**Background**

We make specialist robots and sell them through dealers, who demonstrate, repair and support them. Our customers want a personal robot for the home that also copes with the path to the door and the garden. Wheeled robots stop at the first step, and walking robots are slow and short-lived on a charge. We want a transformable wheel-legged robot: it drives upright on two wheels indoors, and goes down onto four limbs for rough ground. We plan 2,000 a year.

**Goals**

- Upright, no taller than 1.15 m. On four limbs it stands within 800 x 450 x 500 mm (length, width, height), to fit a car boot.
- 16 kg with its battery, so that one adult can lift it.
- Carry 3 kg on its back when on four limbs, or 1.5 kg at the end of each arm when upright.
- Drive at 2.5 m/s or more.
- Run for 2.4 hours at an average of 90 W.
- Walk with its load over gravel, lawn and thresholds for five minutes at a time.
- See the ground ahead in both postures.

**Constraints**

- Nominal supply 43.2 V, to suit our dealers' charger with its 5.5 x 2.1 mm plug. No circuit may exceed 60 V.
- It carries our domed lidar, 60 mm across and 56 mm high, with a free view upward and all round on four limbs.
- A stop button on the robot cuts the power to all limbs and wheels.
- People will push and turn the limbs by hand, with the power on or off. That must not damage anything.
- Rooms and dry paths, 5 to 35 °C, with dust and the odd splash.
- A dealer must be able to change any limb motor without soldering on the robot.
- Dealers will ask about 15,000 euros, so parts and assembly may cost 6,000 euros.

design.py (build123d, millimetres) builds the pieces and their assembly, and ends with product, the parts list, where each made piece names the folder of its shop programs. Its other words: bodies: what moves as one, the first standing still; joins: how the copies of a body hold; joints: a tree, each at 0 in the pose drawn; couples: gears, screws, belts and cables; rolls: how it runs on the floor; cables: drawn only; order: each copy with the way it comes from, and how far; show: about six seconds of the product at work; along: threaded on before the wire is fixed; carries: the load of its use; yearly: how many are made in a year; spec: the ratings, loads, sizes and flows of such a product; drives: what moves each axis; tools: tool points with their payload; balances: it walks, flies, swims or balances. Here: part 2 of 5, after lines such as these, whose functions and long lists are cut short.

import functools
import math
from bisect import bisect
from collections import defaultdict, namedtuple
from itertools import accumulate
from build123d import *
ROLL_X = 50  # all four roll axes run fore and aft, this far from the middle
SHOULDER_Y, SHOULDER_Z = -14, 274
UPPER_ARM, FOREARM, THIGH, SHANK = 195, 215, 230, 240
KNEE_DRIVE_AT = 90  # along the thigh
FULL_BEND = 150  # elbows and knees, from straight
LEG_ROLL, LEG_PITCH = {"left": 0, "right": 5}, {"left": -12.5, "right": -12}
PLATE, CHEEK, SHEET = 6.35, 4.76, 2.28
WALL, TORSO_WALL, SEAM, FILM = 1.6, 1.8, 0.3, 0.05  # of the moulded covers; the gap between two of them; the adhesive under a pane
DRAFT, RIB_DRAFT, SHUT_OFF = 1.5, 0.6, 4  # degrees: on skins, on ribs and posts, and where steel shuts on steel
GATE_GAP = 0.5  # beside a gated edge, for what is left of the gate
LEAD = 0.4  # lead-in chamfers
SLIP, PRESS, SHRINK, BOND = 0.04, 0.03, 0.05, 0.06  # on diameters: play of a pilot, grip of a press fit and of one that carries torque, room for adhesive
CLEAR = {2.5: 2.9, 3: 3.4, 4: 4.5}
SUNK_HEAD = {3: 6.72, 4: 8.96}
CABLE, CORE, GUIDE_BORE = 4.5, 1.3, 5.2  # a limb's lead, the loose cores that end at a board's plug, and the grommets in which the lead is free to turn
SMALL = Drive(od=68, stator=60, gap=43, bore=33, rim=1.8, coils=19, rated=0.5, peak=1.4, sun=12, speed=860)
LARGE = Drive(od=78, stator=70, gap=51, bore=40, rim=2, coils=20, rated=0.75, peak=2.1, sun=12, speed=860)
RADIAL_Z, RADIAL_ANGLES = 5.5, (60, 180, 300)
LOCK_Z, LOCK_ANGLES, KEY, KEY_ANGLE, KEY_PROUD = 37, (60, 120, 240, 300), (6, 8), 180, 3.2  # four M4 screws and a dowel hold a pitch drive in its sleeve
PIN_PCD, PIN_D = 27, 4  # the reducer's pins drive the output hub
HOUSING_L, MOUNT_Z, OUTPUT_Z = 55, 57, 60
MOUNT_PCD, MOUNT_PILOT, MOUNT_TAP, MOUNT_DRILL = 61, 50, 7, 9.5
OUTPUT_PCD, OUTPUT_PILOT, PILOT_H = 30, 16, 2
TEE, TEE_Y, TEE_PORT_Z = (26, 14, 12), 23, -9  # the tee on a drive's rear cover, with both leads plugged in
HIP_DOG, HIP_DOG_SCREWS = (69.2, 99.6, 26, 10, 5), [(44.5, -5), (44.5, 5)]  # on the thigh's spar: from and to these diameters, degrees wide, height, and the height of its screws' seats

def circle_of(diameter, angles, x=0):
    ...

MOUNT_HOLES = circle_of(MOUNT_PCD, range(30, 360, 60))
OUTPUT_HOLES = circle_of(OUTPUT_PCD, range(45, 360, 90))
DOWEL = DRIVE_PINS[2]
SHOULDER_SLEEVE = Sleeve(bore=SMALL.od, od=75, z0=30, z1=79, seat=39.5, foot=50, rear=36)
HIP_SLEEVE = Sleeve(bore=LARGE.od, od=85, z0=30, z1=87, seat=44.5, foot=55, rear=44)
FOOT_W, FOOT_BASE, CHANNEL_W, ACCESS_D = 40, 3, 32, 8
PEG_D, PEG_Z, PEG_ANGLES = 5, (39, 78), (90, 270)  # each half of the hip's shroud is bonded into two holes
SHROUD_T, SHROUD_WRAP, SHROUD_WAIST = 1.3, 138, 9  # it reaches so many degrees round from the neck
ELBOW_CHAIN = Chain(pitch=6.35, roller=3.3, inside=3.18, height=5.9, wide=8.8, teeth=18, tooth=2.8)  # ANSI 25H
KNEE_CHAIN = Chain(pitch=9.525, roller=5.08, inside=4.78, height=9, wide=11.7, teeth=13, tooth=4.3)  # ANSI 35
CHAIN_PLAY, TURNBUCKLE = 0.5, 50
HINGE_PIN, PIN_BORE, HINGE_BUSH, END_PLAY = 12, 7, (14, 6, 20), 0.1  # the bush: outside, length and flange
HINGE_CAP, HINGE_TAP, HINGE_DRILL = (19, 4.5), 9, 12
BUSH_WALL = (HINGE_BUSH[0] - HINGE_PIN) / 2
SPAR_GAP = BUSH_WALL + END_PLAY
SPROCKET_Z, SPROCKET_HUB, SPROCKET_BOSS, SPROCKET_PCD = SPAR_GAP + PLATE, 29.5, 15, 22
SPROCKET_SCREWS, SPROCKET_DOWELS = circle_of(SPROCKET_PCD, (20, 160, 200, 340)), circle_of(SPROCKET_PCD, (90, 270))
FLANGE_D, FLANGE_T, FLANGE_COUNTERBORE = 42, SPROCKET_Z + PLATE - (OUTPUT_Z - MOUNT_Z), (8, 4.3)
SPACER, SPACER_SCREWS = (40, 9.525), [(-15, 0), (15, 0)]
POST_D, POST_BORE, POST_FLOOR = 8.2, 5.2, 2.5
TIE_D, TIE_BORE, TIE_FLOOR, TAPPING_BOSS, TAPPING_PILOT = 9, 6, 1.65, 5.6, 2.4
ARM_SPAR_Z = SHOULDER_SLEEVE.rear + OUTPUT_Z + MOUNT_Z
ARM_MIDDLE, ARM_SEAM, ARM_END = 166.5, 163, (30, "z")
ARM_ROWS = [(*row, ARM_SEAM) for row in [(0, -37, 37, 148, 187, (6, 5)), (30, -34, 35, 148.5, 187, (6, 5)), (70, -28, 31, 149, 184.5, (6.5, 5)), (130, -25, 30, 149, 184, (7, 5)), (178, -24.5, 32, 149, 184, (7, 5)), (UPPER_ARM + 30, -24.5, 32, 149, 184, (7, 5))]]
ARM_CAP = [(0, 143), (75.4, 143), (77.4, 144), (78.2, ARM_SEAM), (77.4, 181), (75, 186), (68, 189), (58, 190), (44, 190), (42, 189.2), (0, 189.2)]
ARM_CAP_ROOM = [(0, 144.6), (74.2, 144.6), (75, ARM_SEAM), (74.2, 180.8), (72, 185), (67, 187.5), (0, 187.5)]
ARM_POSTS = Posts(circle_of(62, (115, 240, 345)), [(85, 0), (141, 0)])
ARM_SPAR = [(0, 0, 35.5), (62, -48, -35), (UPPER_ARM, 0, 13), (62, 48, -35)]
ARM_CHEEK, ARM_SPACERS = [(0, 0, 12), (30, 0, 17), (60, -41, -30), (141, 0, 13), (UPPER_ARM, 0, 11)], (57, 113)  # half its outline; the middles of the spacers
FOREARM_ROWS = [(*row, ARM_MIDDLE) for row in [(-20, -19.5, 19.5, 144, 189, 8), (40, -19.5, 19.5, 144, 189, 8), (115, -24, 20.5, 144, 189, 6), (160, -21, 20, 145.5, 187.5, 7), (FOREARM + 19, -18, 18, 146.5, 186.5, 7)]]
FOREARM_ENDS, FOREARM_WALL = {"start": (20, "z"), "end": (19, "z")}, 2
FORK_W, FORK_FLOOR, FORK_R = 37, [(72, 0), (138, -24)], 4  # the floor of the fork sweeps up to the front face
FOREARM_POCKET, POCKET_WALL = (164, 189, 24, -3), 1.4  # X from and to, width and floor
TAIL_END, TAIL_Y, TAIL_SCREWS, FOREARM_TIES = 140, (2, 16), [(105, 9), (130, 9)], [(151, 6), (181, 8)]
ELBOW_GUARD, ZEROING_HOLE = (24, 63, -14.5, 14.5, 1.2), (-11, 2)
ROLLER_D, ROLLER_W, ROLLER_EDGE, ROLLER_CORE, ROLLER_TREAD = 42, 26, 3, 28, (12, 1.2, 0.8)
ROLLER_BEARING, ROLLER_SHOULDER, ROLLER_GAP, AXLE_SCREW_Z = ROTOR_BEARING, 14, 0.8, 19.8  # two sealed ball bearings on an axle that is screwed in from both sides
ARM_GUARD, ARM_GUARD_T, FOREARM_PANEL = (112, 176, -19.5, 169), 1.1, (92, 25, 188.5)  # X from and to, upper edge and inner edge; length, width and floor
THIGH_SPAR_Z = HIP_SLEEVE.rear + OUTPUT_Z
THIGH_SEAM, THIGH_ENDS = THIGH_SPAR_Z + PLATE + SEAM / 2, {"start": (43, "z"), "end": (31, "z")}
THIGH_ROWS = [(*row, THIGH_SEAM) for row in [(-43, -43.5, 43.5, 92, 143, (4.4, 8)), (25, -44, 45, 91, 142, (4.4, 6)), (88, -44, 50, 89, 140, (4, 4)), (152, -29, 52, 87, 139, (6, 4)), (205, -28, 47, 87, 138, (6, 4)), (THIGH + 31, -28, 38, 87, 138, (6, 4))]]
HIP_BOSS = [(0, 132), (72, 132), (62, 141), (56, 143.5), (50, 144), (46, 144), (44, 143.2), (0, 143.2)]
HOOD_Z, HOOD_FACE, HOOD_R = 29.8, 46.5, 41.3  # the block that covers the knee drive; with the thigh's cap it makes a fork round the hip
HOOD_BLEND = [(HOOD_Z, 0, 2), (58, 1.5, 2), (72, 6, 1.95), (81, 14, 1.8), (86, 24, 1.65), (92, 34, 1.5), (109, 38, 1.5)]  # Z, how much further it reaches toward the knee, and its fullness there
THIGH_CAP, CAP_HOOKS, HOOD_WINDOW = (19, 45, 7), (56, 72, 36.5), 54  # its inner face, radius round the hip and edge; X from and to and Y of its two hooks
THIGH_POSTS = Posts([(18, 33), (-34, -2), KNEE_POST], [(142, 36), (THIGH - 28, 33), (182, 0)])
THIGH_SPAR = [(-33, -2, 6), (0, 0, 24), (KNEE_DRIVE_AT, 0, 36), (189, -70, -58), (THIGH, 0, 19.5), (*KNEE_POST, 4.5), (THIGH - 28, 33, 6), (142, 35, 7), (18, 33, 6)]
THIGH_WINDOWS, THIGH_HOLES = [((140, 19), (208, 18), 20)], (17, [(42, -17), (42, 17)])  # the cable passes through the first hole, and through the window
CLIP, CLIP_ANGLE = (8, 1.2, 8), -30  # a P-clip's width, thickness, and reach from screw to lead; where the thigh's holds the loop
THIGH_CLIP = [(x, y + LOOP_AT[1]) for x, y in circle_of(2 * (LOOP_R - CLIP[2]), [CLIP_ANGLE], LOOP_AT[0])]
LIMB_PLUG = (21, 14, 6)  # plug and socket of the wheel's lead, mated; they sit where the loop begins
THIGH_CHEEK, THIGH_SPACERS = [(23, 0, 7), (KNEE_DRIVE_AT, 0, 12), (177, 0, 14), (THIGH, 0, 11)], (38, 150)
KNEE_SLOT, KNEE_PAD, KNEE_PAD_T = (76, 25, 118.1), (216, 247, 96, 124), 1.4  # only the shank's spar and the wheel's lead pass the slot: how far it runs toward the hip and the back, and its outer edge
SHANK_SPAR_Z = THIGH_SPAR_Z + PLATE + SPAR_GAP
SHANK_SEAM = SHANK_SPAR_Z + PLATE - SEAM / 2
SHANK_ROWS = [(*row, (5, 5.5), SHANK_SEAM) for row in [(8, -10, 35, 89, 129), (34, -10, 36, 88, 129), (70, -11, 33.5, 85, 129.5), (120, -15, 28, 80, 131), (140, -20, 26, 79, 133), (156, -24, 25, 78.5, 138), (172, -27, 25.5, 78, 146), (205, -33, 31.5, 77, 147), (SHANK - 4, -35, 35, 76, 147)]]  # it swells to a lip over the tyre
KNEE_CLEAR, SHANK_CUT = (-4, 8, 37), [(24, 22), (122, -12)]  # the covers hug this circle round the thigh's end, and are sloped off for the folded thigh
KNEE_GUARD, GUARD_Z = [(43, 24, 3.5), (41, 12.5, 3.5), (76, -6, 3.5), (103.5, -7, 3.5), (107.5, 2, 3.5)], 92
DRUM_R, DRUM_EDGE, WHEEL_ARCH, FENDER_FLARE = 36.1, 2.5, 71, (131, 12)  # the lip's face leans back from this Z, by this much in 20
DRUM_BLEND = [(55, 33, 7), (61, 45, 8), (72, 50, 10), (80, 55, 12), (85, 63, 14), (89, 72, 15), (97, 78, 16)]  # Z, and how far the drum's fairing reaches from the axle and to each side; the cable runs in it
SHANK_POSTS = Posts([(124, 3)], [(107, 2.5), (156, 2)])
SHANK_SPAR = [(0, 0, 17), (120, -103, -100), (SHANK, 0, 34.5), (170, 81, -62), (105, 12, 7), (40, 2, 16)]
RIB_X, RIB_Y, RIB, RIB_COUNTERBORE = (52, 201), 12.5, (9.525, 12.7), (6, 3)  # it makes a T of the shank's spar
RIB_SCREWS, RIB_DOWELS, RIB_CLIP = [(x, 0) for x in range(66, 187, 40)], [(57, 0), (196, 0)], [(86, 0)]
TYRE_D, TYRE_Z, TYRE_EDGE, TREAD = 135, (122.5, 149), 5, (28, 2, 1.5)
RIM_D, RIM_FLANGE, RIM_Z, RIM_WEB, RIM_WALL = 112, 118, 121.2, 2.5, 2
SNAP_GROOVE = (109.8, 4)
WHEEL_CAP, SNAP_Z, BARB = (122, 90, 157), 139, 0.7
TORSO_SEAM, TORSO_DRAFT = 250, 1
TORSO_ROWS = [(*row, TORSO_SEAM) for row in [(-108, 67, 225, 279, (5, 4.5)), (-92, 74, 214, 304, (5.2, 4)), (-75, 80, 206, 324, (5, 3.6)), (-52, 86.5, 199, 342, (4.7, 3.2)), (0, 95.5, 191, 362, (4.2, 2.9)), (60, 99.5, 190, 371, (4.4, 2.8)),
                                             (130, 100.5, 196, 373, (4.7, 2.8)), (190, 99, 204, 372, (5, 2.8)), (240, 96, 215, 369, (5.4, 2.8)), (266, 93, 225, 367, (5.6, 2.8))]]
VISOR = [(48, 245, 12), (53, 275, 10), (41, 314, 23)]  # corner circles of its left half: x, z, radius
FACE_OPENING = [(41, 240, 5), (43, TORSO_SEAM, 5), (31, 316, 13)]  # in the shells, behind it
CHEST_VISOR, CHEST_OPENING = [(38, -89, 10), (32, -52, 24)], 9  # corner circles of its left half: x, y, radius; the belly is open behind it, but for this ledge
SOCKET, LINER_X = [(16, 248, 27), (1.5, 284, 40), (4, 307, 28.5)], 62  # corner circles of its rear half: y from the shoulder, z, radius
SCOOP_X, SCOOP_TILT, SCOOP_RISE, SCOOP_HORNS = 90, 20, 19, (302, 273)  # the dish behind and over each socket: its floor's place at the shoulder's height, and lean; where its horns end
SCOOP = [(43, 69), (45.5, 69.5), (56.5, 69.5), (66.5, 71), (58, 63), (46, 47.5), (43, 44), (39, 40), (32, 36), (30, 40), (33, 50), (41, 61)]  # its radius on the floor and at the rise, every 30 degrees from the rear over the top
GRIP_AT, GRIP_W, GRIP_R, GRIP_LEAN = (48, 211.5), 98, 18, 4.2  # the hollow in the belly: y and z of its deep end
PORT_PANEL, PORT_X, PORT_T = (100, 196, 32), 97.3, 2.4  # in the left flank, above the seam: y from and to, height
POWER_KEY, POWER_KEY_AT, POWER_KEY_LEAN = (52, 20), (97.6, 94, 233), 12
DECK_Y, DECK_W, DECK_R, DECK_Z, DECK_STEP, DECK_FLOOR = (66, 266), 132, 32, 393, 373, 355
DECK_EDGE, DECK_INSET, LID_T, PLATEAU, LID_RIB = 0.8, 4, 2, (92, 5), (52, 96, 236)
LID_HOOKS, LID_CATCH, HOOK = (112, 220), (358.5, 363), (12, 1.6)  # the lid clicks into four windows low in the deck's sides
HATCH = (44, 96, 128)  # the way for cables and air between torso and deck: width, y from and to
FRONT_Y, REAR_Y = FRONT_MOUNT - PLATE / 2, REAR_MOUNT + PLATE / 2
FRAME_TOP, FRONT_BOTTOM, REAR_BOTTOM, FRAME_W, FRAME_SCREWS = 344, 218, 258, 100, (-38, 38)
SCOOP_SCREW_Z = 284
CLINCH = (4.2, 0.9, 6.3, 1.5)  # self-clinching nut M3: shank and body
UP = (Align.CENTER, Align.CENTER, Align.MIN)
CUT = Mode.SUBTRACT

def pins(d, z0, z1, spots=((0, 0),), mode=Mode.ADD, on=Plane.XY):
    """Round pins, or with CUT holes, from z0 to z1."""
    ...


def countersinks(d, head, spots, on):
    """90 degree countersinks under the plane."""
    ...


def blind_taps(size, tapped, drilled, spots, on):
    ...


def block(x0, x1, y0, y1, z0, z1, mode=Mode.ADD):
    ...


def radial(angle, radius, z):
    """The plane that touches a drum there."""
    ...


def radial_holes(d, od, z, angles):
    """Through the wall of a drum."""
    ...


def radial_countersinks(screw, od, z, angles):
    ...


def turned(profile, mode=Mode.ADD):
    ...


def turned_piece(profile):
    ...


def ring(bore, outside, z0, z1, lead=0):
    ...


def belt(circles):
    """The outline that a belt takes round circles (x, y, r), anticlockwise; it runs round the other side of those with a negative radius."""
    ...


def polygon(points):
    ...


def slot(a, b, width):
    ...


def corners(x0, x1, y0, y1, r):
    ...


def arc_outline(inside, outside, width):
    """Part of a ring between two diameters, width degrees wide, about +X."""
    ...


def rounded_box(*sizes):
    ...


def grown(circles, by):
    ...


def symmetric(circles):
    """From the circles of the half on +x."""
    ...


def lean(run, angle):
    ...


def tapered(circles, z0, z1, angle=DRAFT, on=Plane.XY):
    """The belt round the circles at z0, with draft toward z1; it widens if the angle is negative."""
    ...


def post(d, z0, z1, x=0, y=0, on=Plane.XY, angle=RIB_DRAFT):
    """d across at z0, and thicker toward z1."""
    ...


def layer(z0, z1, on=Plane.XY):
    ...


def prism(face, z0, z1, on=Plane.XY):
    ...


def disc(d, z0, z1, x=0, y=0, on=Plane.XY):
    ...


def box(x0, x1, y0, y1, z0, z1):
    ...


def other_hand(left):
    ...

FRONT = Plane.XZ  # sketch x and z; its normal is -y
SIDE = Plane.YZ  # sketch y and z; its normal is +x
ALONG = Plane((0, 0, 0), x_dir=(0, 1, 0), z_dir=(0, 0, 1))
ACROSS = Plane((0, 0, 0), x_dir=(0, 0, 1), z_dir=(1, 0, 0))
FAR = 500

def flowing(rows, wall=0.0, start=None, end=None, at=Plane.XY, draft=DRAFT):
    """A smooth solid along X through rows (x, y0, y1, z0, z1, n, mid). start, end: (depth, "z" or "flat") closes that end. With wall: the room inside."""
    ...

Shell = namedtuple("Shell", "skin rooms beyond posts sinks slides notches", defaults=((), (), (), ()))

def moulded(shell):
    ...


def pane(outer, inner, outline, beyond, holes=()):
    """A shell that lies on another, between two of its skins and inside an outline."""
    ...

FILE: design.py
def make_tee():
    """z = 0 is its foot, from which its tail runs to the driver board; a lead is plugged into each end of its head."""
    long, wide, tall = TEE
    with BuildPart() as piece:
        block(-long / 2, long / 2, -wide / 2, wide / 2, -tall, -tall / 2)
        chamfer(piece.edges().filter_by(Axis.X), 1.5)
        block(-long / 3, long / 3, 1.5 - wide / 2, wide / 2 - 1.5, -tall / 2, 0)
    return piece.part


def make_limb_plug():
    long, wide, tall = LIMB_PLUG
    with BuildPart() as piece:
        Box(long, wide, tall)
        chamfer(piece.edges().filter_by(Axis.X), 1.5)
    return piece.part


CLIP_Z = CLIP[1] + CABLE / 2


def make_lead_clip():
    """A P-clip, screwed shut on the lead, which runs along Y. z = 0 is its foot, and its screw stands on the origin."""
    wide, thick, reach = CLIP
    with BuildPart() as piece:
        pins(wide, 0, 2 * thick)
        block(0, reach, -wide / 2, wide / 2, 0, 2 * thick)
        pins(2 * CLIP_Z, -wide / 2, wide / 2, [(reach, CLIP_Z)], on=FRONT)
        pins(CABLE, -wide / 2, wide / 2, [(reach, CLIP_Z)], CUT, FRONT)
        pins(CLEAR[3], 0, 2 * thick, mode=CUT)
    return piece.part


# ======== Standard parts
def inner_ring(bore, outside, width):
    return turned_piece(ring(bore, bore + 0.32 * (outside - bore), 0, width))


def outer_ring(bore, outside, width):
    """With its balls and seals."""
    gap, land = bore + 0.32 * (outside - bore) + 0.1, outside - 0.32 * (outside - bore)
    return turned_piece([(gap, 0.3), (land, 0.3), (land, 0), (outside, 0), (outside, width), (land, width), (land, width - 0.3), (gap, width - 0.3)])


def socket_screw(d, length, head, key, depth):
    with BuildPart() as piece:
        turned([(0, -length), (d, -length, 0.1 * d), *head, (0, head[-1][1])])
        with BuildSketch(Plane.XY.offset(head[-1][1])):
            RegularPolygon(key / 2, 6, major_radius=False)
        extrude(amount=-depth, mode=CUT)
    return piece.part


def cap_screw(d, length):
    """ISO 4762"""
    across, key = {2.5: (4.5, 2), 3: (5.5, 2.5), 4: (7, 3)}[d]
    return socket_screw(d, length, [(d, 0), (across, 0), (across, 0.9 * d), (across - 0.2 * d, d)], key, 0.55 * d)


def sunk_screw(d, length):
    """ISO 10642"""
    return socket_screw(d, length, [(d, (d - SUNK_HEAD[d]) / 2), (SUNK_HEAD[d], 0)], {3: 2, 4: 2.5}[d], 0.44 * d)


def button_screw(length):
    """ISO 7380, M3"""
    return socket_screw(3, length, [(3, 0), (5.7, 0), (5.7, 0.25), (5.2, 0.66), (4, 1.3), (2.6, 1.65)], 2, 1)


def tapping_screw(d, length):
    with BuildPart() as piece:
        turned([(0, -length), (0.2 * d, -length), (d, 0.8 * d - length), (d, 0), (1.9 * d, 0), (1.9 * d, 0.45 * d), (1.25 * d, 0.83 * d), (0, 0.83 * d)])
        with Locations((0, 0, 0.83 * d)), PolarLocations(0, 2, angular_range=180):
            Box(d, 0.2 * d, 0.7 * d, mode=CUT)
    return piece.part


def make_hinge_bush():
    """z = 0 is the flange's underside."""
    outside, length, flange = HINGE_BUSH
    return turned_piece([(HINGE_PIN, BUSH_WALL - length), (outside + PRESS, BUSH_WALL - length, LEAD), (outside + PRESS, 0), (flange, 0), (flange, BUSH_WALL), (HINGE_PIN, BUSH_WALL, LEAD)])


def make_clinch_nut():
    shank, deep, body, tall = CLINCH
    return turned_piece([(3, -deep), (shank, -deep), (shank, 0), (body, 0), (body, tall), (3, tall)])


def dowel(d, length):
    return turned_piece([(0, 0), (d, 0, 0.1 * d), (d, length, 0.1 * d), (0, length)])


# ======== Sleeves, hinges and chains
def sleeve_section(size, stock=0):
    """The extruded profile: a ring, a foot, and a channel for the screw heads and the cable."""
    with BuildSketch() as profile:
        Circle(size.od / 2)
        with Locations((size.bore / 4, 0)):
            Rectangle(size.foot + stock - size.bore / 4, FOOT_W, align=(Align.MIN, Align.CENTER))
        Circle(size.bore / 2 - stock / 2, mode=CUT)
        with Locations((size.seat / 2, 0)):
            RectangleRounded(size.seat, CHANNEL_W, 1.5, mode=CUT)
    return profile.sketch


def foot_plane(size):
    """The face that is screwed to the roll drive; its X points outward along the sleeve."""
    return Plane((size.foot, 0, ROLL_X), x_dir=(0, 0, 1), z_dir=(1, 0, 0))


def sleeve_screws(size):
    """Screw, height and angles: two go through the drive into its rear cover, four into its housing."""
    return [(3, size.rear + RADIAL_Z, RADIAL_ANGLES[::2]), (4, size.rear + LOCK_Z, LOCK_ANGLES)]


def sleeve(size):
    foot, boss = foot_plane(size), size.foot - size.seat - FOOT_BASE
    with BuildPart() as piece:
        extrude(Pos(0, 0, size.z0) * sleeve_section(size), size.z1 - size.z0)
        block(size.foot - boss, size.foot, -FOOT_W, FOOT_W, size.z0, size.z1, CUT)
        pins(FOOT_W - 1, -boss, 0, on=foot)  # the round boss reaches through the bulkhead
        pins(OUTPUT_PILOT, size.seat - size.foot, 0, mode=CUT, on=foot)
        pins(CLEAR[4], size.seat - size.foot, 0, OUTPUT_HOLES, CUT, foot)
        pins(PIN_D + SLIP / 2, size.seat - size.foot, 0, [DOWEL], CUT, foot)
        pins(ACCESS_D, -size.foot - size.od, -size.foot, OUTPUT_HOLES, CUT, foot)  # for the screws and their driver
        for screw, z, angles in sleeve_screws(size):
            radial_holes(CLEAR[screw], size.od, z, angles)
            radial_countersinks(screw, size.od, z, angles)
        add(prism(slot((0, size.rear + LOCK_Z), (0, FAR), KEY[0] + SLIP), -FAR, 0, SIDE), mode=CUT)  # the drive's key stops in this notch
    return piece.part


def make_shoulder_sleeve():
    return sleeve(SHOULDER_SLEEVE)


def make_hip_sleeve():
    with BuildPart() as piece:
        add(sleeve(HIP_SLEEVE))
        for z in PEG_Z:
            radial_holes(PEG_D, HIP_SLEEVE.od, z, PEG_ANGLES)
    return piece.part


def pitch_radius(chain):
    return chain.pitch / 2 / math.sin(math.pi / chain.teeth)


def tip_radius(chain):
    return round(chain.pitch / 2 * (0.6 + 1 / math.tan(math.pi / chain.teeth)), 1)


def chain_z(chain):
    return SPROCKET_Z + CHAIN_PLAY + chain.wide / 2


def cheek_z(chain):
    """The cheek's underside."""
    return SPROCKET_Z + 2 * CHAIN_PLAY + chain.wide


def tooth_gap(chain):
    """The gap on +X, to ISO 606: a seat for the roller between two flanks, which run on a little past the tips."""
    middle, seat, flank, half = Vector(pitch_radius(chain), 0), chain.roller / 2 + 0.05, 0.12 * chain.roller * (chain.teeth + 2), 65 - 45 / chain.teeth
    way = Vector(-1, 0).rotate(Axis.Z, -half)
    centre, tip = middle + way * (seat + flank), tip_radius(chain) + 0.3
    spread = math.acos((tip ** 2 + centre.length ** 2 - flank ** 2) / (2 * tip * centre.length))
    start, end = middle + way * seat, (centre.normalized() * tip).rotate(Axis.Z, -math.degrees(spread))
    points = [end, centre + ((start + end) / 2 - centre).normalized() * flank, start, middle - Vector(seat, 0)]
    points += [Vector(p.X, -p.Y) for p in points[-2::-1]]
    return [Edge.make_three_point_arc(*points[k:k + 3]) for k in (0, 2, 4)]


def sprocket_profile(chain):
    """The boss runs against the bush in the cheek."""
    low, high, top, tip = chain_z(chain) - chain.tooth / 2, chain_z(chain) + chain.tooth / 2, cheek_z(chain) - SPAR_GAP, 2 * tip_radius(chain)
    return [(HINGE_PIN, SPROCKET_Z, LEAD), (SPROCKET_HUB, SPROCKET_Z, LEAD), (SPROCKET_HUB, low), (tip, low, 0.6), (tip, high, 0.6), (SPROCKET_BOSS, high), (SPROCKET_BOSS, top), (HINGE_PIN, top)]


def sprocket(chain):
    arcs = tooth_gap(chain)
    gap = Face(Wire([*arcs, *Wire.make_polygon([arcs[-1] @ 1, (arcs[-1] @ 1) * 1.1, (arcs[0] @ 0) * 1.1, arcs[0] @ 0], close=False).edges()]))
    with BuildPart() as piece:
        turned(sprocket_profile(chain))
        with PolarLocations(0, chain.teeth):
            add(prism(gap, SPROCKET_Z, cheek_z(chain)), mode=CUT)
        pins(CLEAR[3], SPROCKET_Z, cheek_z(chain), SPROCKET_SCREWS, CUT)
        pins(PIN_D - SLIP / 2, SPROCKET_Z, cheek_z(chain), SPROCKET_DOWELS, CUT)
    return piece.part


def make_elbow_sprocket():
    return sprocket(ELBOW_CHAIN)


def make_knee_sprocket():
    return sprocket(KNEE_CHAIN)


def roller_chain(chain, centres, bend):
    """As it lies at that bend, from the drive's sprocket at the origin; z = 0 is its middle. A turnbuckle in the front run takes up
    the slack, and never reaches a sprocket."""
    r, step, run, wrap = pitch_radius(chain), 360 / chain.teeth, centres / chain.pitch, chain.teeth / 2
    middle, plate = centres / 2 + r * math.radians(FULL_BEND / 2 - bend), (chain.wide - chain.inside) / 2 - 0.8
    x0, x1 = middle - TURNBUCKLE / 2, middle + TURNBUCKLE / 2

    def roller_at(s):
        """s: pitches along the chain, from where it meets the hinge's sprocket."""
        if s < 0:
            return centres + s * chain.pitch, -r
        if s < wrap:
            return circle_of(2 * r, [s * step - 90], centres)[0]
        if s < wrap + run:
            return centres - (s - wrap) * chain.pitch, r
        if s < 2 * wrap + run:
            return circle_of(2 * r, [90 + (s - wrap - run) * step])[0]
        return (s - 2 * wrap - run) * chain.pitch, -r

    first = (90 - bend) / step % 1
    spots = [roller_at(first + k) for k in range(math.ceil((x1 - centres) / chain.pitch - first), math.ceil(2 * wrap + run + x0 / chain.pitch - first))]
    band = (belt([(x, 0, r + chain.height / 2) for x in (0, centres)]) - belt([(x, 0, r - chain.height / 2) for x in (0, centres)])).face()
    with BuildPart() as piece:
        for z in (chain.inside / 2, -chain.inside / 2 - plate):
            add(prism(band, z, z + plate))
        block(x0 + 6, x1 - 6, -2 * r, 0, -chain.wide, chain.wide, CUT)
        pins(chain.roller, -chain.inside / 2, chain.inside / 2, spots)
        pins(0.7 * chain.roller, -chain.wide / 2, chain.wide / 2, spots)
        pins(chain.inside + 0.4, x0 + 3, x1 - 3, [(-r, 0)], on=SIDE)
        pins(chain.height, middle - 12, middle + 12, [(-r, 0)], on=SIDE)
    return piece.part


def make_elbow_chain():
    return roller_chain(ELBOW_CHAIN, UPPER_ARM, ELBOW_BEND)


def make_left_knee_chain():
    return roller_chain(KNEE_CHAIN, THIGH - KNEE_DRIVE_AT, KNEE_BEND["left"])


def make_right_knee_chain():
    return roller_chain(KNEE_CHAIN, THIGH - KNEE_DRIVE_AT, KNEE_BEND["right"])


def pin_profile(chain, low, bore):
    """It is pressed into a sprocket over the sprocket's whole height, and turns in the bushes on both sides of it."""
    run, seat, boss, top = HINGE_PIN - SLIP, HINGE_PIN + PRESS, cheek_z(chain) - SPAR_GAP, cheek_z(chain) + CHEEK - 0.3
    return [(bore, low), (run, low, LEAD), (run, SPROCKET_Z), (seat, SPROCKET_Z), (seat, boss), (run, boss), (run, top, LEAD), (bore, top)]


FORK_Z = ARM_MIDDLE - FORK_W / 2
ELBOW_PIN_END = FORK_Z + 0.05 - ARM_SPAR_Z - PLATE
ELBOW_PIN, KNEE_PIN, STUB_PIN = pin_profile(ELBOW_CHAIN, ELBOW_PIN_END, 0), pin_profile(KNEE_CHAIN, 0.3 - PLATE, PIN_BORE), pin_profile(ELBOW_CHAIN, SPROCKET_Z - 6, PIN_BORE)


def make_elbow_pin():
    with BuildPart() as piece:
        turned(ELBOW_PIN)
        blind_taps(4, HINGE_TAP, HINGE_DRILL, [(0, 0)], Plane((0, 0, ELBOW_PIN_END), z_dir=(0, 0, -1)))
    return piece.part


def make_knee_pin():
    return turned_piece(KNEE_PIN)


def make_stub_pin():
    """It centres the drive's sprocket, and passes the greater part of the chain's pull to the cheek."""
    return turned_piece(STUB_PIN)


HINGE_CAP_PROFILE = [(CLEAR[4], 0), (HINGE_CAP[0], 0, LEAD), (HINGE_CAP[0], HINGE_CAP[1], LEAD), (SUNK_HEAD[4], HINGE_CAP[1]), (CLEAR[4], HINGE_CAP[1] - (SUNK_HEAD[4] - CLEAR[4]) / 2)]
FLANGE_PROFILE = [(OUTPUT_PILOT, 0, LEAD), (FLANGE_D, 0, LEAD), (FLANGE_D, FLANGE_T, LEAD), (HINGE_PIN, FLANGE_T, LEAD), (HINGE_PIN, PILOT_H + 0.5), (OUTPUT_PILOT, PILOT_H + 0.5)]


def make_hinge_cap():
    return turned_piece(HINGE_CAP_PROFILE)


def make_sprocket_flange():
    """Between a drive's output and its sprocket."""
    with BuildPart() as piece:
        turned(FLANGE_PROFILE)
        pins(CLEAR[4], 0, FLANGE_T, OUTPUT_HOLES, CUT)
        pins(FLANGE_COUNTERBORE[0], FLANGE_T - FLANGE_COUNTERBORE[1], FLANGE_T, OUTPUT_HOLES, CUT)
        pins(PIN_D + SLIP / 2, 0, FLANGE_T, [DOWEL, *SPROCKET_DOWELS], CUT)
        pins(3, 0, FLANGE_T, SPROCKET_SCREWS, CUT)
    return piece.part


def spacer(chain):
    with BuildPart() as piece:
        Box(*SPACER, cheek_z(chain), align=UP)
        pins(CLEAR[4], 0, cheek_z(chain), SPACER_SCREWS, CUT)
        pins(PIN_D - SLIP / 2, 0, cheek_z(chain), mode=CUT)
    return piece.part


def make_arm_spacer():
    return spacer(ELBOW_CHAIN)


def make_thigh_spacer():
    return spacer(KNEE_CHAIN)


def make_hip_dog():
    """z = 0 lies on the thigh's spar. The dowel of the spacer behind it runs on into it, and takes the blow."""
    inside, outside, width, tall, seat = HIP_DOG
    with BuildPart() as piece:
        add(prism(arc_outline(inside, outside, width), 0, tall))
        pins(CLEAR[3], 0, tall, HIP_DOG_SCREWS, CUT)
        pins(RIB_COUNTERBORE[0], seat, tall, HIP_DOG_SCREWS, CUT)
        pins(DOWEL_HOLE, 0, tall, on_axis(THIGH_SPACERS[0]), CUT)
    return piece.part


def make_shank_rib():
    """z = 0 lies on the spar."""
    (wide, tall), (head, sunk) = RIB, RIB_COUNTERBORE
    with BuildPart() as piece:
        block(*RIB_X, -wide / 2, wide / 2, 0, tall)
        pins(CLEAR[3], 0, tall, RIB_SCREWS, CUT)
        pins(head, tall - sunk, tall, RIB_SCREWS, CUT)
        pins(PIN_D - SLIP / 2, 0, tall, RIB_DOWELS, CUT)
        blind_taps(3, MOUNT_TAP, MOUNT_DRILL, RIB_CLIP, Plane.XY.offset(tall))
    return piece.part


# bores: (diameter, spots), sized in the machine; holes: as the laser leaves them; clear, taps and sunk: (screw, spots)
Plate = namedtuple("Plate", "outline windows bores clear taps holes sunk thick", defaults=((), (), PLATE))


def plate(drawing):
    """A flat piece, cut from plate and then drilled and bored; z = 0 is its middle."""
    t = drawing.thick
    with BuildPart() as piece:
        add(prism(belt(drawing.outline), -t / 2, t / 2))
        for window in drawing.windows:
            add(prism(slot(*window), -t, t), mode=CUT)
        for d, spots in [*drawing.bores, *drawing.holes, *[(CLEAR[size], spots) for size, spots in (*drawing.clear, *drawing.sunk)], *drawing.taps]:
            pins(d, -t, t, spots, CUT)
        for size, spots in drawing.sunk:
            countersinks(CLEAR[size], SUNK_HEAD[size], spots, Plane.XY.offset(t / 2))
    return piece.part


def shifted(spots, x, y=0):
    return [(a + x, b + y) for a, b in spots]


def spacer_screws(spacers):
    return [spot for x in spacers for spot in shifted(SPACER_SCREWS, x)]


def on_axis(*places):
    return [(x, 0) for x in places]


def cheek(half_outline, axles, spacers, posts):
    """It is its own mirror image, and serves left and right; the outer cover's posts pass through it."""
    outline = half_outline + [(x, -y, r) for x, y, r in half_outline[-2:0:-1]]
    passes = sorted({(x, way * y + 0.0) for x, y in posts for way in (1, -1)})
    return Plate(outline, [], [(HINGE_BUSH[0], on_axis(*axles)), (DOWEL_HOLE, on_axis(*spacers))], [], [], [(POST_D + 1.3, passes)], [(4, spacer_screws(spacers))], CHEEK)


DOWEL_HOLE, KNEE_MOUNT = PIN_D + SLIP / 2, shifted(MOUNT_HOLES, KNEE_DRIVE_AT)
ARM_PLATE = Plate(ARM_SPAR, [], [(MOUNT_PILOT, [(0, 0)]), (HINGE_BUSH[0], [(UPPER_ARM, 0)]), (DOWEL_HOLE, on_axis(*ARM_SPACERS))],
                  [(3, MOUNT_HOLES + ARM_POSTS.ties)], [(2.5, ARM_POSTS.outer), (4, spacer_screws(ARM_SPACERS))])
FOREARM_PLATE = Plate([(0, 0, 16), (66, TAIL_Y[0] - 60, -60), (TAIL_END - 3, TAIL_Y[0] + 3, 3), (TAIL_END - 3, TAIL_Y[1] - 3, 3)], [], [(HINGE_PIN, [(0, 0)]), (DOWEL_HOLE, SPROCKET_DOWELS)], [], [(3, SPROCKET_SCREWS + TAIL_SCREWS)])
THIGH_PLATE = Plate(THIGH_SPAR, THIGH_WINDOWS, [(OUTPUT_PILOT, [(0, 0)]), (DOWEL_HOLE, [DOWEL, *on_axis(*THIGH_SPACERS)]), THIGH_HOLES, (MOUNT_PILOT, [(KNEE_DRIVE_AT, 0)]), (HINGE_BUSH[0], [(THIGH, 0)])],
                    [(3, KNEE_MOUNT + THIGH_POSTS.ties), (4, OUTPUT_HOLES)], [(2.5, THIGH_POSTS.outer), (3, THIGH_CLIP + HIP_DOG_SCREWS), (4, spacer_screws(THIGH_SPACERS))])
SHANK_PLATE = Plate(SHANK_SPAR, [], [(HINGE_PIN, [(0, 0)]), (DOWEL_HOLE, SPROCKET_DOWELS + shifted(RIB_DOWELS, 0, RIB_Y)), (MOUNT_PILOT, [(SHANK, 0)])],
                    [(3, shifted(MOUNT_HOLES, SHANK) + SHANK_POSTS.ties)], [(2.5, SHANK_POSTS.outer), (3, SPROCKET_SCREWS + shifted(RIB_SCREWS, 0, RIB_Y))])
ARM_CHEEK_PLATE = cheek(ARM_CHEEK, (0, UPPER_ARM), ARM_SPACERS, ARM_POSTS.outer[2:] + ARM_POSTS.ties)
THIGH_CHEEK_PLATE = cheek(THIGH_CHEEK, (KNEE_DRIVE_AT, THIGH), THIGH_SPACERS, THIGH_POSTS.ties[2:])


def make_upper_arm_spar():
    return plate(ARM_PLATE)


def make_arm_cheek():
    return plate(ARM_CHEEK_PLATE)


def make_forearm_spar():
    return plate(FOREARM_PLATE)


def make_thigh_spar():
    return plate(THIGH_PLATE)


def make_thigh_cheek():
    return plate(THIGH_CHEEK_PLATE)


def make_shank_spar():
    return plate(SHANK_PLATE)


# ======== Limb covers: pairs of half shells, parted along the widest line. way: 1 the outer, -1 the inner
INNER, OUTER = -1, 1


def beyond(seam, way):
    return layer(seam + way * SEAM / 2, seam - way * FAR)


def notch(circles, seam, z):
    """In a half shell's rim, as far as z."""
    return tapered(circles, seam - math.copysign(1, z - seam), z, SHUT_OFF)


def screw_sink(screw, bore, foot, floor, way, spot):
    """The hole through a post that stands on foot, with the counterbore for the screw's head."""
    seat = foot + way * floor
    return disc(CLEAR[screw], *sorted((foot, seat)), *spot) + post(bore, seat, seat + way * 70, *spot)


def tapping_boss(foot, way, spot, d=TAPPING_BOSS):
    return post(d, foot, foot + way * 50, *spot) - post(TAPPING_PILOT + 0.1, foot, foot + way * 50, *spot, angle=-RIB_DRAFT)


def cover(skin, rooms, notches, seam, way, spar_z, posts):
    """Its posts stand on the spar."""
    if way == INNER:
        return Shell(skin, rooms, beyond(seam, way), [post(TIE_D, spar_z, spar_z - 50, *spot) for spot in posts.ties], [screw_sink(3, TIE_BORE, spar_z, TIE_FLOOR, way, spot) for spot in posts.ties], notches=notches)
    face = spar_z + PLATE
    return Shell(skin, rooms, beyond(seam, way), [*[post(POST_D, face, face + 50, *spot) for spot in posts.outer], *[tapping_boss(face, way, spot) for spot in posts.ties]],
                 [screw_sink(2.5, POST_BORE, face, POST_FLOOR, way, spot) for spot in posts.outer], notches=notches)


TAIL_Z = ARM_SPAR_Z + PLATE + SPAR_GAP


@functools.cache
def arm_skin(wall=0.0):
    return flowing(ARM_ROWS, wall, end=ARM_END)


@functools.cache
def arm_cover(way):
    skin = arm_skin() + turned_piece(ARM_CAP)
    swing = notch(corners(UPPER_ARM - 45, UPPER_ARM + 60, -60, 18, 2), ARM_SEAM, TAIL_Z + PLATE + 0.6 if way == OUTER else TAIL_Z - 1.5)  # the forearm's spar swings in this slot
    holes = [disc(SMALL.od + 0.8, 140, 146), disc(HINGE_PIN + 2, 140, 152, UPPER_ARM)] if way == INNER else []
    return cover(skin, [arm_skin(WALL), turned_piece(ARM_CAP_ROOM), *holes], [swing], ARM_SEAM, way, ARM_SPAR_Z, ARM_POSTS)


@functools.cache
def make_left_arm_inner_cover():
    return moulded(arm_cover(INNER))


@functools.cache
def make_left_arm_outer_cover():
    return moulded(arm_cover(OUTER))


def arm_guard():
    """It lies on the underside of the upper arm, where the forearm folds against it."""
    x0, x1, edge, inner = ARM_GUARD
    outline = tapered([(x0 - 14, edge - 20, 2), (x1, edge - 20, 2), (x1, edge - 2, 2), (x0, edge - 2, 2), (x0 - 14, edge - 8, 2)], inner, inner + 20, -SHUT_OFF)
    return pane(arm_skin(-FILM - ARM_GUARD_T), arm_skin(-FILM), outline, layer(-FAR, -edge - 2, FRONT))


@functools.cache
def make_left_arm_guard():
    return moulded(arm_guard())


def make_right_arm_guard():
    return other_hand(make_left_arm_guard())


def make_right_arm_inner_cover():
    return other_hand(make_left_arm_inner_cover())


def make_right_arm_outer_cover():
    return other_hand(make_left_arm_outer_cover())


def elbow_guard_outline(play=0):
    x0, x1, y0, y1, _ = ELBOW_GUARD
    return rounded_box(x0 - play, x1 + play, y0 - play, y1 + play, 2)


@functools.cache
def forearm_skin(wall=0.0):
    return flowing(FOREARM_ROWS, wall, draft=2 * DRAFT, **FOREARM_ENDS)

def pocket_outline(grow=0):
    """Seen from the front; it is widest at the forearm's seam."""
    x0, x1, wide, _ = FOREARM_POCKET
    return grown(symmetric([((x1 - x0) / 2 - 2.6, 2 - wide / 2, 2), ((x1 - x0) / 2 - 2, 0, 2), ((x1 - x0) / 2 - 2.6, wide / 2 - 2, 2)]), grow)


POCKET_PLANE = Plane(Pos(sum(FOREARM_POCKET[:2]) / 2, 0, ARM_MIDDLE) * Location(FRONT))


@functools.cache
def forearm_half(way):
    """Fork, pocket and the roller's gap open toward the seam. The inner half is screwed to the spar, and the outer half to the inner."""
    (x0, y0), (x1, y1) = FORK_FLOOR
    cheek, gap, wall, ramp = ARM_MIDDLE + way * FORK_W / 2, ARM_MIDDLE + way * (ROLLER_W / 2 + ROLLER_GAP), FOREARM_WALL, Vector(x1 - x0, y1 - y0)
    trough = Plane((x0, y0, ARM_MIDDLE), x_dir=(0, 0, 1), z_dir=ramp)
    side = FORK_W / 2 - FORK_R
    fork = [prism(belt(symmetric([(0.5, -60, FORK_R), (side, -60, FORK_R), (side, -FORK_R - 0.4, FORK_R), (0.5, -FORK_R, FORK_R)])), -20, ramp.length + 10, trough).mirror(Plane(trough.origin, z_dir=trough.y_dir)),
            tapered(corners(-40, x0, -40, 40, 2), ARM_MIDDLE - way, cheek, DRAFT)]
    behind = [(x0 + wall + 2, y0 + wall + 0.8, 2), (x1 + 2, y1 + wall + 2.2, 2), (FOREARM - 22, y1 - 4, 2), (FOREARM - 22, 40, 2), (x0 + wall + 2, 40, 2)]
    well, seam, crown = ROLLER_D + 2.6, ARM_MIDDLE - way, ARM_MIDDLE + way * 30
    rooms = [forearm_skin(wall) & room for room in (tapered(behind, seam, crown, RIB_DRAFT) - post(well + 2 * wall, seam, crown, FOREARM), tapered([(FOREARM, 0, well / 2 - 2), (FOREARM + 20, 0, well / 2)], seam, crown, RIB_DRAFT))]
    rooms += [*fork, post(well, gap, seam, FOREARM), tapered(corners(FOREARM - 16, FOREARM + 40, -40, 40, 2), seam, gap, DRAFT), prism(belt(pocket_outline(POCKET_WALL + FILM)), 10, 40, POCKET_PLANE)]
    axle, end = (FOREARM, 0), ARM_MIDDLE + way * ROLLER_W / 2
    posts = [post(ROLLER_SHOULDER - 3, end, end + way * 20, *axle)]
    seat = Plane((FOREARM, 0, ARM_MIDDLE), z_dir=(0, 0, way))
    sinks = [turned_piece([(0, ROLLER_W / 2), (CLEAR[3], ROLLER_W / 2), (CLEAR[3], AXLE_SCREW_Z - (SUNK_HEAD[3] - CLEAR[3]) / 2), (SUNK_HEAD[3], AXLE_SCREW_Z), (SUNK_HEAD[3] + 0.4, 30), (0, 30)]).moved(Location(seat))]
    spar = tapered(corners(x0 - 10, TAIL_END + 0.5, TAIL_Y[0] - 0.2, TAIL_Y[1] + 0.3, 0.6), *((TAIL_Z + PLATE + 1, TAIL_Z) if way == INNER else (ARM_MIDDLE - 1, TAIL_Z + PLATE + 0.1)), RIB_DRAFT)
    if way == INNER:
        rooms += [spar, prism(elbow_guard_outline(GATE_GAP), FORK_Z - ELBOW_GUARD[4] - 0.1, FORK_Z + 1), disc(HINGE_CAP[0] + 0.2, 140, FORK_Z + 1)]
        posts += [*[post(TIE_D + 1, TAIL_Z, TAIL_Z - 30, *spot) for spot in TAIL_SCREWS], *[post(TIE_D, ARM_MIDDLE, ARM_MIDDLE - 30, *spot) for spot in FOREARM_TIES]]
        sinks += [*[screw_sink(3, TIE_BORE, TAIL_Z, 4, way, spot) for spot in TAIL_SCREWS], *[screw_sink(3, TIE_BORE, ARM_MIDDLE, POST_FLOOR, way, spot) for spot in FOREARM_TIES]]
        return Shell(forearm_skin(), rooms, beyond(ARM_MIDDLE, way), posts, sinks)
    rooms += [spar, disc(3.5, cheek - 1, FAR, *ZEROING_HOLE)]
    posts += [tapping_boss(ARM_MIDDLE, way, spot) for spot in FOREARM_TIES]
    return Shell(forearm_skin() - prism(slot((0, 0), (FOREARM_PANEL[0], 0), FOREARM_PANEL[1]), FOREARM_PANEL[2], FAR), rooms, beyond(ARM_MIDDLE, way), posts, sinks)


@functools.cache
def make_left_forearm_inner_half():
    return moulded(forearm_half(INNER))


@functools.cache
def make_left_forearm_outer_half():
    return moulded(forearm_half(OUTER))


def make_right_forearm_inner_half():
    return other_hand(make_left_forearm_inner_half())


def make_right_forearm_outer_half():
    return other_hand(make_left_forearm_outer_half())


POCKET_DEPTH = 16.3


def make_forearm_pocket():
    """A cup that the forearm's halves close on; z = 0 is its floor."""
    with BuildPart() as piece:
        add(tapered(pocket_outline(POCKET_WALL), POCKET_DEPTH, -POCKET_WALL, RIB_DRAFT))
        fillet(piece.edges().group_by(Axis.Z)[0], 2)
        add(tapered(pocket_outline(), POCKET_DEPTH, 0, RIB_DRAFT), mode=CUT)
        fillet(piece.edges().filter_by_position(Axis.Z, -0.01, 0.01), POCKET_WALL / 2)
    return piece.part


def make_elbow_guard():
    with BuildPart() as piece:
        extrude(elbow_guard_outline(), ELBOW_GUARD[4])
    return piece.part


ROLLER_END, ROLLER_STEP, ROLLER_SEAT = ROLLER_W / 2, ROLLER_W / 2 - ROLLER_BEARING[2], ROLLER_BEARING[1] - 0.02
ROLLER_CORE_PROFILE = [(ROLLER_SEAT, -ROLLER_END, LEAD), (ROLLER_CORE - 0.1, -ROLLER_END, LEAD), (ROLLER_CORE - 0.1, ROLLER_END, LEAD), (ROLLER_SEAT, ROLLER_END, LEAD),
                       (ROLLER_SEAT, ROLLER_STEP), (ROLLER_BEARING[1] - 2, ROLLER_STEP), (ROLLER_BEARING[1] - 2, -ROLLER_STEP), (ROLLER_SEAT, -ROLLER_STEP)]
ROLLER_AXLE = [(0, -ROLLER_END), (ROLLER_BEARING[0], -ROLLER_END, LEAD), (ROLLER_BEARING[0], -ROLLER_STEP), (ROLLER_SHOULDER, -ROLLER_STEP),
               (ROLLER_SHOULDER, ROLLER_STEP), (ROLLER_BEARING[0], ROLLER_STEP), (ROLLER_BEARING[0], ROLLER_END, LEAD), (0, ROLLER_END)]


def make_roller_core():
    return turned_piece(ROLLER_CORE_PROFILE)


def make_roller_axle():
    with BuildPart() as piece:
        turned(ROLLER_AXLE)
        for way in (1, -1):
            blind_taps(3, MOUNT_TAP, MOUNT_DRILL, [(0, 0)], Plane((0, 0, way * ROLLER_END), z_dir=(0, 0, way)))
    return piece.part


def tread_ring(bore, outside, width, edge, grooves):
    count, wide, deep = grooves
    with BuildPart() as piece:
        with BuildSketch(Plane.XZ) as section:
            with Locations(((bore + outside) / 4, 0)):
                Rectangle((outside - bore) / 2, width)
            fillet(section.vertices().group_by(Axis.X)[-1], edge)
        revolve(axis=Axis.Z)
        with PolarLocations(outside / 2, count):
            Box(2 * deep, wide, 2 * width, mode=CUT)
    return piece.part


def make_roller_tread():
    return tread_ring(ROLLER_CORE, ROLLER_D, ROLLER_W, ROLLER_EDGE, ROLLER_TREAD)


def hood(wall):
    """It runs out into the thigh's inner face in a wide fillet."""
    rows = [(z, -HOOD_R - (grow := lean(z - HOOD_Z, DRAFT / 2)), HOOD_R + grow, HOOD_FACE - grow, KNEE_DRIVE_AT + HOOD_R + grow + on, (n, 6), KNEE_DRIVE_AT) for z, on, n in HOOD_BLEND]
    return flowing(rows, wall, at=ACROSS, draft=0) - layer(0, HOOD_Z + wall)


@functools.cache
def thigh_skin(wall=0.0):
    return flowing(THIGH_ROWS, wall, **THIGH_ENDS)


def cap_hooks(inside, outside, z0, z1, play=0):
    x0, x1, y = CAP_HOOKS
    return [box(x0 - play, x1 + play, *sorted((way * (y - inside), way * (y + outside))), z0, z1) for way in (1, -1)]


@functools.cache
def thigh_cover(way):
    if way == OUTER:
        reach, back, edge = KNEE_SLOT
        swing = notch(corners(THIGH - reach, THIGH + 60, -60, back, 2), THIGH_SEAM, edge)
        return cover(thigh_skin() + turned_piece(HIP_BOSS), [thigh_skin(WALL)], [swing], THIGH_SEAM, way, THIGH_SPAR_Z, THIGH_POSTS)
    key_way = Rot(0, 0, -LEG_PITCH["right"]) * tapered(corners(0, HIP_SLEEVE.od / 2 + 0.7, -4.7, 4.7, 1), THIGH_SPAR_Z, HIP_SLEEVE.z1, RIB_DRAFT)  # lets the hip drive's key through
    holes = [post(LARGE.od + 0.6, HIP_SLEEVE.z1, THIGH_SPAR_Z), key_way, disc(HOOD_WINDOW, HOOD_Z - 1, HOOD_Z + 3, KNEE_DRIVE_AT + 4), *cap_hooks(HOOK[1] + BARB + 0.2, 0.05, HOOD_Z - 1, HOOD_Z + 3, 0.2)]
    return cover(thigh_skin() + hood(0), [thigh_skin(WALL), hood(WALL), *holes], [], THIGH_SEAM, way, THIGH_SPAR_Z, THIGH_POSTS)


@functools.cache
def make_left_thigh_inner_cover():
    return moulded(thigh_cover(INNER))


@functools.cache
def make_left_thigh_outer_cover():
    return moulded(thigh_cover(OUTER))


def make_right_thigh_inner_cover():
    return other_hand(make_left_thigh_inner_cover())


def make_right_thigh_outer_cover():
    return other_hand(make_left_thigh_outer_cover())


def knee_pad():
    return pane(thigh_skin(-FILM - KNEE_PAD_T), thigh_skin(-FILM), prism(rounded_box(*KNEE_PAD, 5), -FAR, -20, FRONT), layer(-21, FAR, FRONT))


@functools.cache
def make_left_knee_pad():
    return moulded(knee_pad())


def make_right_knee_pad():
    return other_hand(make_left_knee_pad())


def hook(wide, thick, root, neck, catch, on):
    """A snap hook that rises from root along z; its barb stands out toward +y from catch on. Up to neck its foot stands out as far, so that a slide can form the notch between."""
    tip = catch + 3
    foot = [(BARB + lean(neck - root, RIB_DRAFT), root), (BARB, neck), (0, neck)] if neck > root else [(0, root)]
    side = [(-thick - lean(tip - root, RIB_DRAFT), root), *foot, (0, catch), (BARB, catch), (BARB, catch + 0.6), (-0.4, tip), (-thick, tip)]
    return (prism(polygon(side), -wide, wide, SIDE) & tapered(corners(-wide / 2, wide / 2, -10, 10, 1), tip + 1, root - 1, -RIB_DRAFT)).moved(on)


def thigh_cap_body(wall):
    face, hip, edge = THIGH_CAP
    with BuildPart() as body:
        add(tapered(grown([(0, 0, hip), (KNEE_DRIVE_AT, 0, HOOD_R)], -wall), HOOD_Z, face + wall, 2 * DRAFT))
        fillet(body.edges().group_by(Axis.Z)[0], edge - wall)
    return body.part


def make_thigh_cap():
    """The inner cheek of the thigh's fork. It clicks onto the hood, and is pulled off to reach the leg's plug."""
    x0, x1, y = CAP_HOOKS
    with BuildPart() as piece:
        add(thigh_cap_body(0))
        add(thigh_cap_body(WALL), mode=CUT)
        block(-FAR, HOOD_FACE, -FAR, FAR, HOOD_Z - SEAM, FAR, CUT)  # it swings past the sleeve's end
        add([hook(x1 - x0, HOOK[1] - 0.3, THIGH_CAP[0] + 1, HOOD_Z, HOOD_Z + WALL + FILM, Pos((x0 + x1) / 2, 0) * Rot(0, 0, turn) * Pos(0, y)) for turn in (0, 180)])
    return piece.part


def shroud_outline(out):
    """Seen along the hip's axis: from the side of the sleeve's foot, through a waist, round the sleeve."""
    r, side, neck = HIP_SLEEVE.od / 2 + 0.1 + out, FOOT_W / 2 + 0.2 + out, HIP_SLEEVE.seat + FOOT_BASE
    waist = SHROUD_WAIST - out
    x = math.sqrt((r + waist + 0.2) ** 2 - (side + waist) ** 2)
    return belt([(0, 0, r), (x, -side - waist, -waist), (neck + 12, 1 - side, 1), (neck + 12, side - 1, 1), (x, side + waist, -waist)])


def make_hip_shroud():
    """Two of them hide the sleeve's screws."""
    r, (x, y) = HIP_SLEEVE.od / 2, circle_of(2 * FAR, [SHROUD_WRAP])[0]
    with BuildPart() as piece:
        add(prism(shroud_outline(SHROUD_T), HIP_SLEEVE.z0, HIP_SLEEVE.z1))
        add(prism(shroud_outline(0), HIP_SLEEVE.z0, HIP_SLEEVE.z1), mode=CUT)
        neck = HIP_SLEEVE.seat + FOOT_BASE
        add(prism(polygon([(0, 0), (neck, 0), (neck, FAR), (x, y)]), 0, FAR), mode=Mode.INTERSECT)
        hollow, flat = (radial(PEG_ANGLES[0], r, z) for z in PEG_Z)
        pins(PEG_D - 2 * BOND, -2.4, 0.5, on=hollow)
        pins(PEG_D - 2.4, -2.4, 0, mode=CUT, on=hollow)
        add(disc(PEG_D - 2 * BOND, -2.4, 0.5, on=flat) & layer(PEG_Z[1] - 0.8, PEG_Z[1] + 0.8))  # a diamond pin: the holes' distance may scatter
    return piece.part


def knee_end(wall, way):
    """All that the shank's covers leave free for the thigh."""
    (x0, y0), (x1, y1) = SHANK_CUT
    x, y, r = KNEE_CLEAR
    fall, z0, z1 = (y0 - y1) / (x1 - x0), SHANK_SEAM - way * 2, SHANK_SEAM + way * 45
    slope = [(-20, -60, 1), (x1 + 60, -60, 1), (x1 + 60, y1 - 60 * fall - 1, 1), (-20, y0 + fall * (x0 + 20) - 1, 1)]
    return [tapered(grown(slope, wall), z0, z1, -DRAFT), post(2 * (r + wall), z0, z1, x, y, angle=DRAFT)]


@functools.cache
def shank_skin(wall, way):
    return flowing(SHANK_ROWS, wall).cut(*knee_end(wall, way))


DRUM_Z = SHANK_SPAR_Z - MOUNT_Z - 0.5 - WALL


def drum(wall):
    """It covers the wheel's drive, and its fairing the cable."""
    top, foot = SHANK_SEAM + 1 + wall, DRUM_Z + wall
    barrel = turned_piece([(0, foot), (2 * (DRUM_R - wall), foot, DRUM_EDGE - 1.2 * wall), (2 * (DRUM_R - wall + lean(top - foot, RIB_DRAFT)), top), (0, top)])
    fairing = flowing([(z, -w, w, SHANK - reach, SHANK - 12, 2.4, SHANK - 26) for z, reach, w in DRUM_BLEND], wall, at=ACROSS, draft=0)
    return [barrel.moved(Pos(SHANK, 0)), fairing]


def wheel_arch(wall):
    r, (z, flare) = WHEEL_ARCH + wall, FENDER_FLARE
    return turned_piece([(0, SHANK_SEAM - 3), (2 * r - 1, SHANK_SEAM - 3), (2 * r, z - wall / 2), (2 * (r + flare), z + 20 - wall / 2), (0, z + 20)]).moved(Pos(SHANK, 0))


@functools.cache
def shank_cover(way):
    blade = lambda z: notch(corners(10, 112, -20, 26, 2), SHANK_SEAM, z)  # spar and cable pass here
    if way == OUTER:
        beside = layer(0, SHANK_SEAM - 1)
        arch = notch(corners(SHANK - WHEEL_ARCH - 5, SHANK, -4, 21, 2), SHANK_SEAM, SHANK_SEAM + 0.6)
        return cover(shank_skin(0, way) - beside - wheel_arch(0), [shank_skin(WALL, way) - wheel_arch(WALL), arch], [blade(SHANK_SEAM + 0.6)], SHANK_SEAM, way, SHANK_SPAR_Z, SHANK_POSTS)
    rib = notch(corners(RIB_X[0] - 6, 100, -20, RIB_Y + 7, 2), SHANK_SEAM, SHANK_SPAR_Z - RIB[1] - 0.5)
    return cover(shank_skin(0, way) + drum(0), [shank_skin(WALL, way), *drum(WALL)], [blade(SHANK_SPAR_Z - 0.4), rib], SHANK_SEAM, way, SHANK_SPAR_Z, SHANK_POSTS)


@functools.cache
def make_left_shank_inner_cover():
    return moulded(shank_cover(INNER))


@functools.cache
def make_left_shank_outer_cover():
    return moulded(shank_cover(OUTER))


def make_right_shank_inner_cover():
    return other_hand(make_left_shank_inner_cover())


def make_right_shank_outer_cover():
    return other_hand(make_left_shank_outer_cover())


def knee_guard():
    """A wedge on the shank's sloping end; it covers the spar's rib."""
    top = SHANK_SPAR_Z - SEAM
    slope = knee_end(-FILM, INNER)[0]
    return Shell(tapered(KNEE_GUARD, top + 1, GUARD_Z, 2 * DRAFT), [tapered(grown(KNEE_GUARD, -WALL), top + 1, GUARD_Z + WALL, 2 * DRAFT), layer(0, FAR) - slope], layer(top, FAR))


@functools.cache
def make_left_knee_guard():
    return moulded(knee_guard())


def make_right_knee_guard():
    return other_hand(make_left_knee_guard())


# ======== Wheel
WHEEL_Z = SHANK_SPAR_Z + OUTPUT_Z - MOUNT_Z
RIM_BORE, RIM_FACE = RIM_D - 2 * RIM_WALL, RIM_Z + RIM_WEB
RIM = [(OUTPUT_PILOT, WHEEL_Z, LEAD), (42, WHEEL_Z, LEAD), (42, RIM_Z), (RIM_FLANGE, RIM_Z, LEAD), (RIM_FLANGE, TYRE_Z[0]), (RIM_D - 0.1, TYRE_Z[0]), (RIM_D - 0.1, TYRE_Z[1], LEAD), (RIM_BORE, TYRE_Z[1], LEAD),
       (RIM_BORE, SNAP_Z), (SNAP_GROOVE[0], SNAP_Z), (SNAP_GROOVE[0], SNAP_Z - SNAP_GROOVE[1]), (RIM_BORE, SNAP_Z - SNAP_GROOVE[1]), (RIM_BORE, RIM_FACE), (OUTPUT_PILOT, RIM_FACE)]


def make_wheel_rim():
    """Its web is closed, so that it takes no finger round past the shank."""
    with BuildPart() as piece:
        turned(RIM)
        pins(CLEAR[4], WHEEL_Z, RIM_FACE, OUTPUT_HOLES, CUT)
        pins(PIN_D + SLIP / 2, WHEEL_Z, RIM_FACE, [DOWEL], CUT)
    return piece.part


def make_tyre():
    return tread_ring(RIM_D, TYRE_D, TYRE_Z[1] - TYRE_Z[0], TYRE_EDGE, TREAD)


CAP_HOOK_ANGLES, CAP_HOOK_R = range(0, 360, 90), math.sqrt((RIM_BORE / 2 - FILM) ** 2 - (HOOK[0] / 2 + 0.2) ** 2)


def make_wheel_cap():
    """Four hooks click into the rim's groove."""
    outside, flat, top = WHEEL_CAP
    low, inside = TYRE_Z[1], outside - 2 * WALL
    with BuildPart() as piece:
        turned([(0, top), (flat, top), (outside - 3, low + 3.5), (outside - 0.2, low + 2), (outside, low), (inside - 1, low), (inside - 1.2, low + 1.6), (flat - 0.5, top - WALL), (0, top - WALL)])
        add([hook(*HOOK, -low - 4.6, -low, FILM - SNAP_Z, Rot(0, 0, angle) * Pos(0, CAP_HOOK_R) * Rot(0, 180, 0)) for angle in CAP_HOOK_ANGLES])
    return piece.part


# ======== Torso shells
def body_of(rows, wall=0.0, **more):
    return flowing([(y, -w, w, *rest) for y, w, *rest in rows], wall, at=ALONG, **more)


@functools.cache
def torso_skin(wall=0.0):
    return body_of(TORSO_ROWS, wall, start=(9 + 1.25 * wall, "flat"), draft=TORSO_DRAFT)


def both_sides(left):
    return [left, left.mirror(Plane.YZ)]


def from_the_side(outline):
    """All across the torso."""
    return prism(outline, -FAR, FAR, SIDE)


def socket_outline(grow, x0):
    """It widens outward."""
    circles = [(SHOULDER_Y + y, z, r + grow + (x0 - LINER_X) * lean(1, TORSO_DRAFT)) for y, z, r in symmetric(SOCKET)]
    return tapered(circles, x0, 130, -TORSO_DRAFT, SIDE)


SCOOP_FLOOR = Plane(Pos(SCOOP_X, SHOULDER_Y, SHOULDER_Z) * Rot(0, -SCOOP_TILT, 0) * Location(SIDE))


def dish(wall):
    """The crescent behind and over the left socket; the arm swings up into it. It flares most toward the rear."""
    radii = lambda rise: [low + (slope := (high - low) / SCOOP_RISE) * rise + wall * math.hypot(1, slope) for low, high in SCOOP]
    rims = [SCOOP_FLOOR.offset(rise) * Wire([Edge.make_spline([circle_of(2 * r, [30 * k])[0] for k, r in enumerate(radii(rise))], periodic=True, parameters=list(range(13)))]) for rise in (-wall, 3 * SCOOP_RISE)]
    return Solid.make_loft(rims, ruled=True)


def horns(grow=0):
    """Above the ends of the crescent."""
    front, rear = (z - grow for z in SCOOP_HORNS)
    return from_the_side(polygon([(-FAR, front), (SHOULDER_Y - 20, front), (SHOULDER_Y + 20, rear), (FAR, rear), (FAR, FAR), (-FAR, FAR)]))


def grip(wall):
    """The hollow in the belly runs out toward the hips."""
    floor = Plane(Pos(0, *GRIP_AT) * Rot(-GRIP_LEAN, 0, 0))
    outline = [(-GRIP_W / 2 + GRIP_R, GRIP_R, GRIP_R), (GRIP_W / 2 - GRIP_R, GRIP_R, GRIP_R), (GRIP_W / 2 - GRIP_R + 16, 170, GRIP_R), (-GRIP_W / 2 + GRIP_R - 16, 170, GRIP_R)]
    with BuildPart() as hollow:
        add(tapered(grown(outline, wall), wall, -30, -16, floor))
        fillet(hollow.faces().sort_by(Axis(floor.origin, floor.z_dir))[-1].edges(), 5 + wall)
    return hollow.part


def hatch_outline():
    wide, y0, y1 = HATCH
    return rounded_box(-wide / 2, wide / 2, y0, y1, 8)


def deck_recess(wall):
    return tapered(corners(DECK_INSET - DECK_W / 2 - 0.6 - wall, DECK_W / 2 - DECK_INSET + 0.6 + wall, DECK_Y[0] - 0.5 - wall, 320, 22 + wall), DECK_FLOOR - wall, DECK_Z, -DRAFT)


def window_outline(size, at=0):
    wide, tall = size
    return slot(((tall - wide) / 2, at), ((wide - tall) / 2, at), tall)


def chest_outline(grow=0):
    return tapered(grown(symmetric(CHEST_VISOR), grow), TORSO_SEAM, 180, -SHUT_OFF) & layer(180, VISOR[0][1] - 16)


def port_outline(grow=0):
    """The panel's own, about its middle."""
    y0, y1, tall = PORT_PANEL
    return grown(symmetric([((y1 - y0) / 2 - 1, 1 - tall / 2, 1), ((y1 - y0) / 2 - 7, tall / 2 - 5, 5)]), grow)


def side_screw(spot, foot, screw, head):
    """The pin that forms a counterbored hole in the left side, over a pad at foot."""
    return disc(CLEAR[screw], foot, foot + POST_FLOOR, *spot, SIDE) + post(head, foot + POST_FLOOR, 140, *spot, SIDE)


def side_pad(spot, foot, way):
    """Inside the wall, behind such a hole; it runs out toward the crown of its shell."""
    y, z = spot
    return tapered(corners(foot, 120, y - 4, y + 4, 1), z - way * 4.5, z + way * 70, -RIB_DRAFT).cut(box(0, foot, -FAR, FAR, *sorted((z - way * 5, z + way * 5))))


TRAY_TOP, TRAY_BOTTOM = FRAME_TOP + SHEET, FRONT_BOTTOM - SHEET
PORT_PLANE = Plane(Pos(PORT_X, sum(PORT_PANEL[:2]) / 2, TORSO_SEAM + PORT_PANEL[2] / 2) * Rot(0, 0, 1) * Location(SIDE))
KEY_PLANE = Plane(Pos(*POWER_KEY_AT) * Location(SIDE))
SCOOP_SCREW = (FRONT_Y, SCOOP_SCREW_Z)


def face_opening():
    return prism(belt(symmetric(FACE_OPENING)), 50, 140, FRONT)
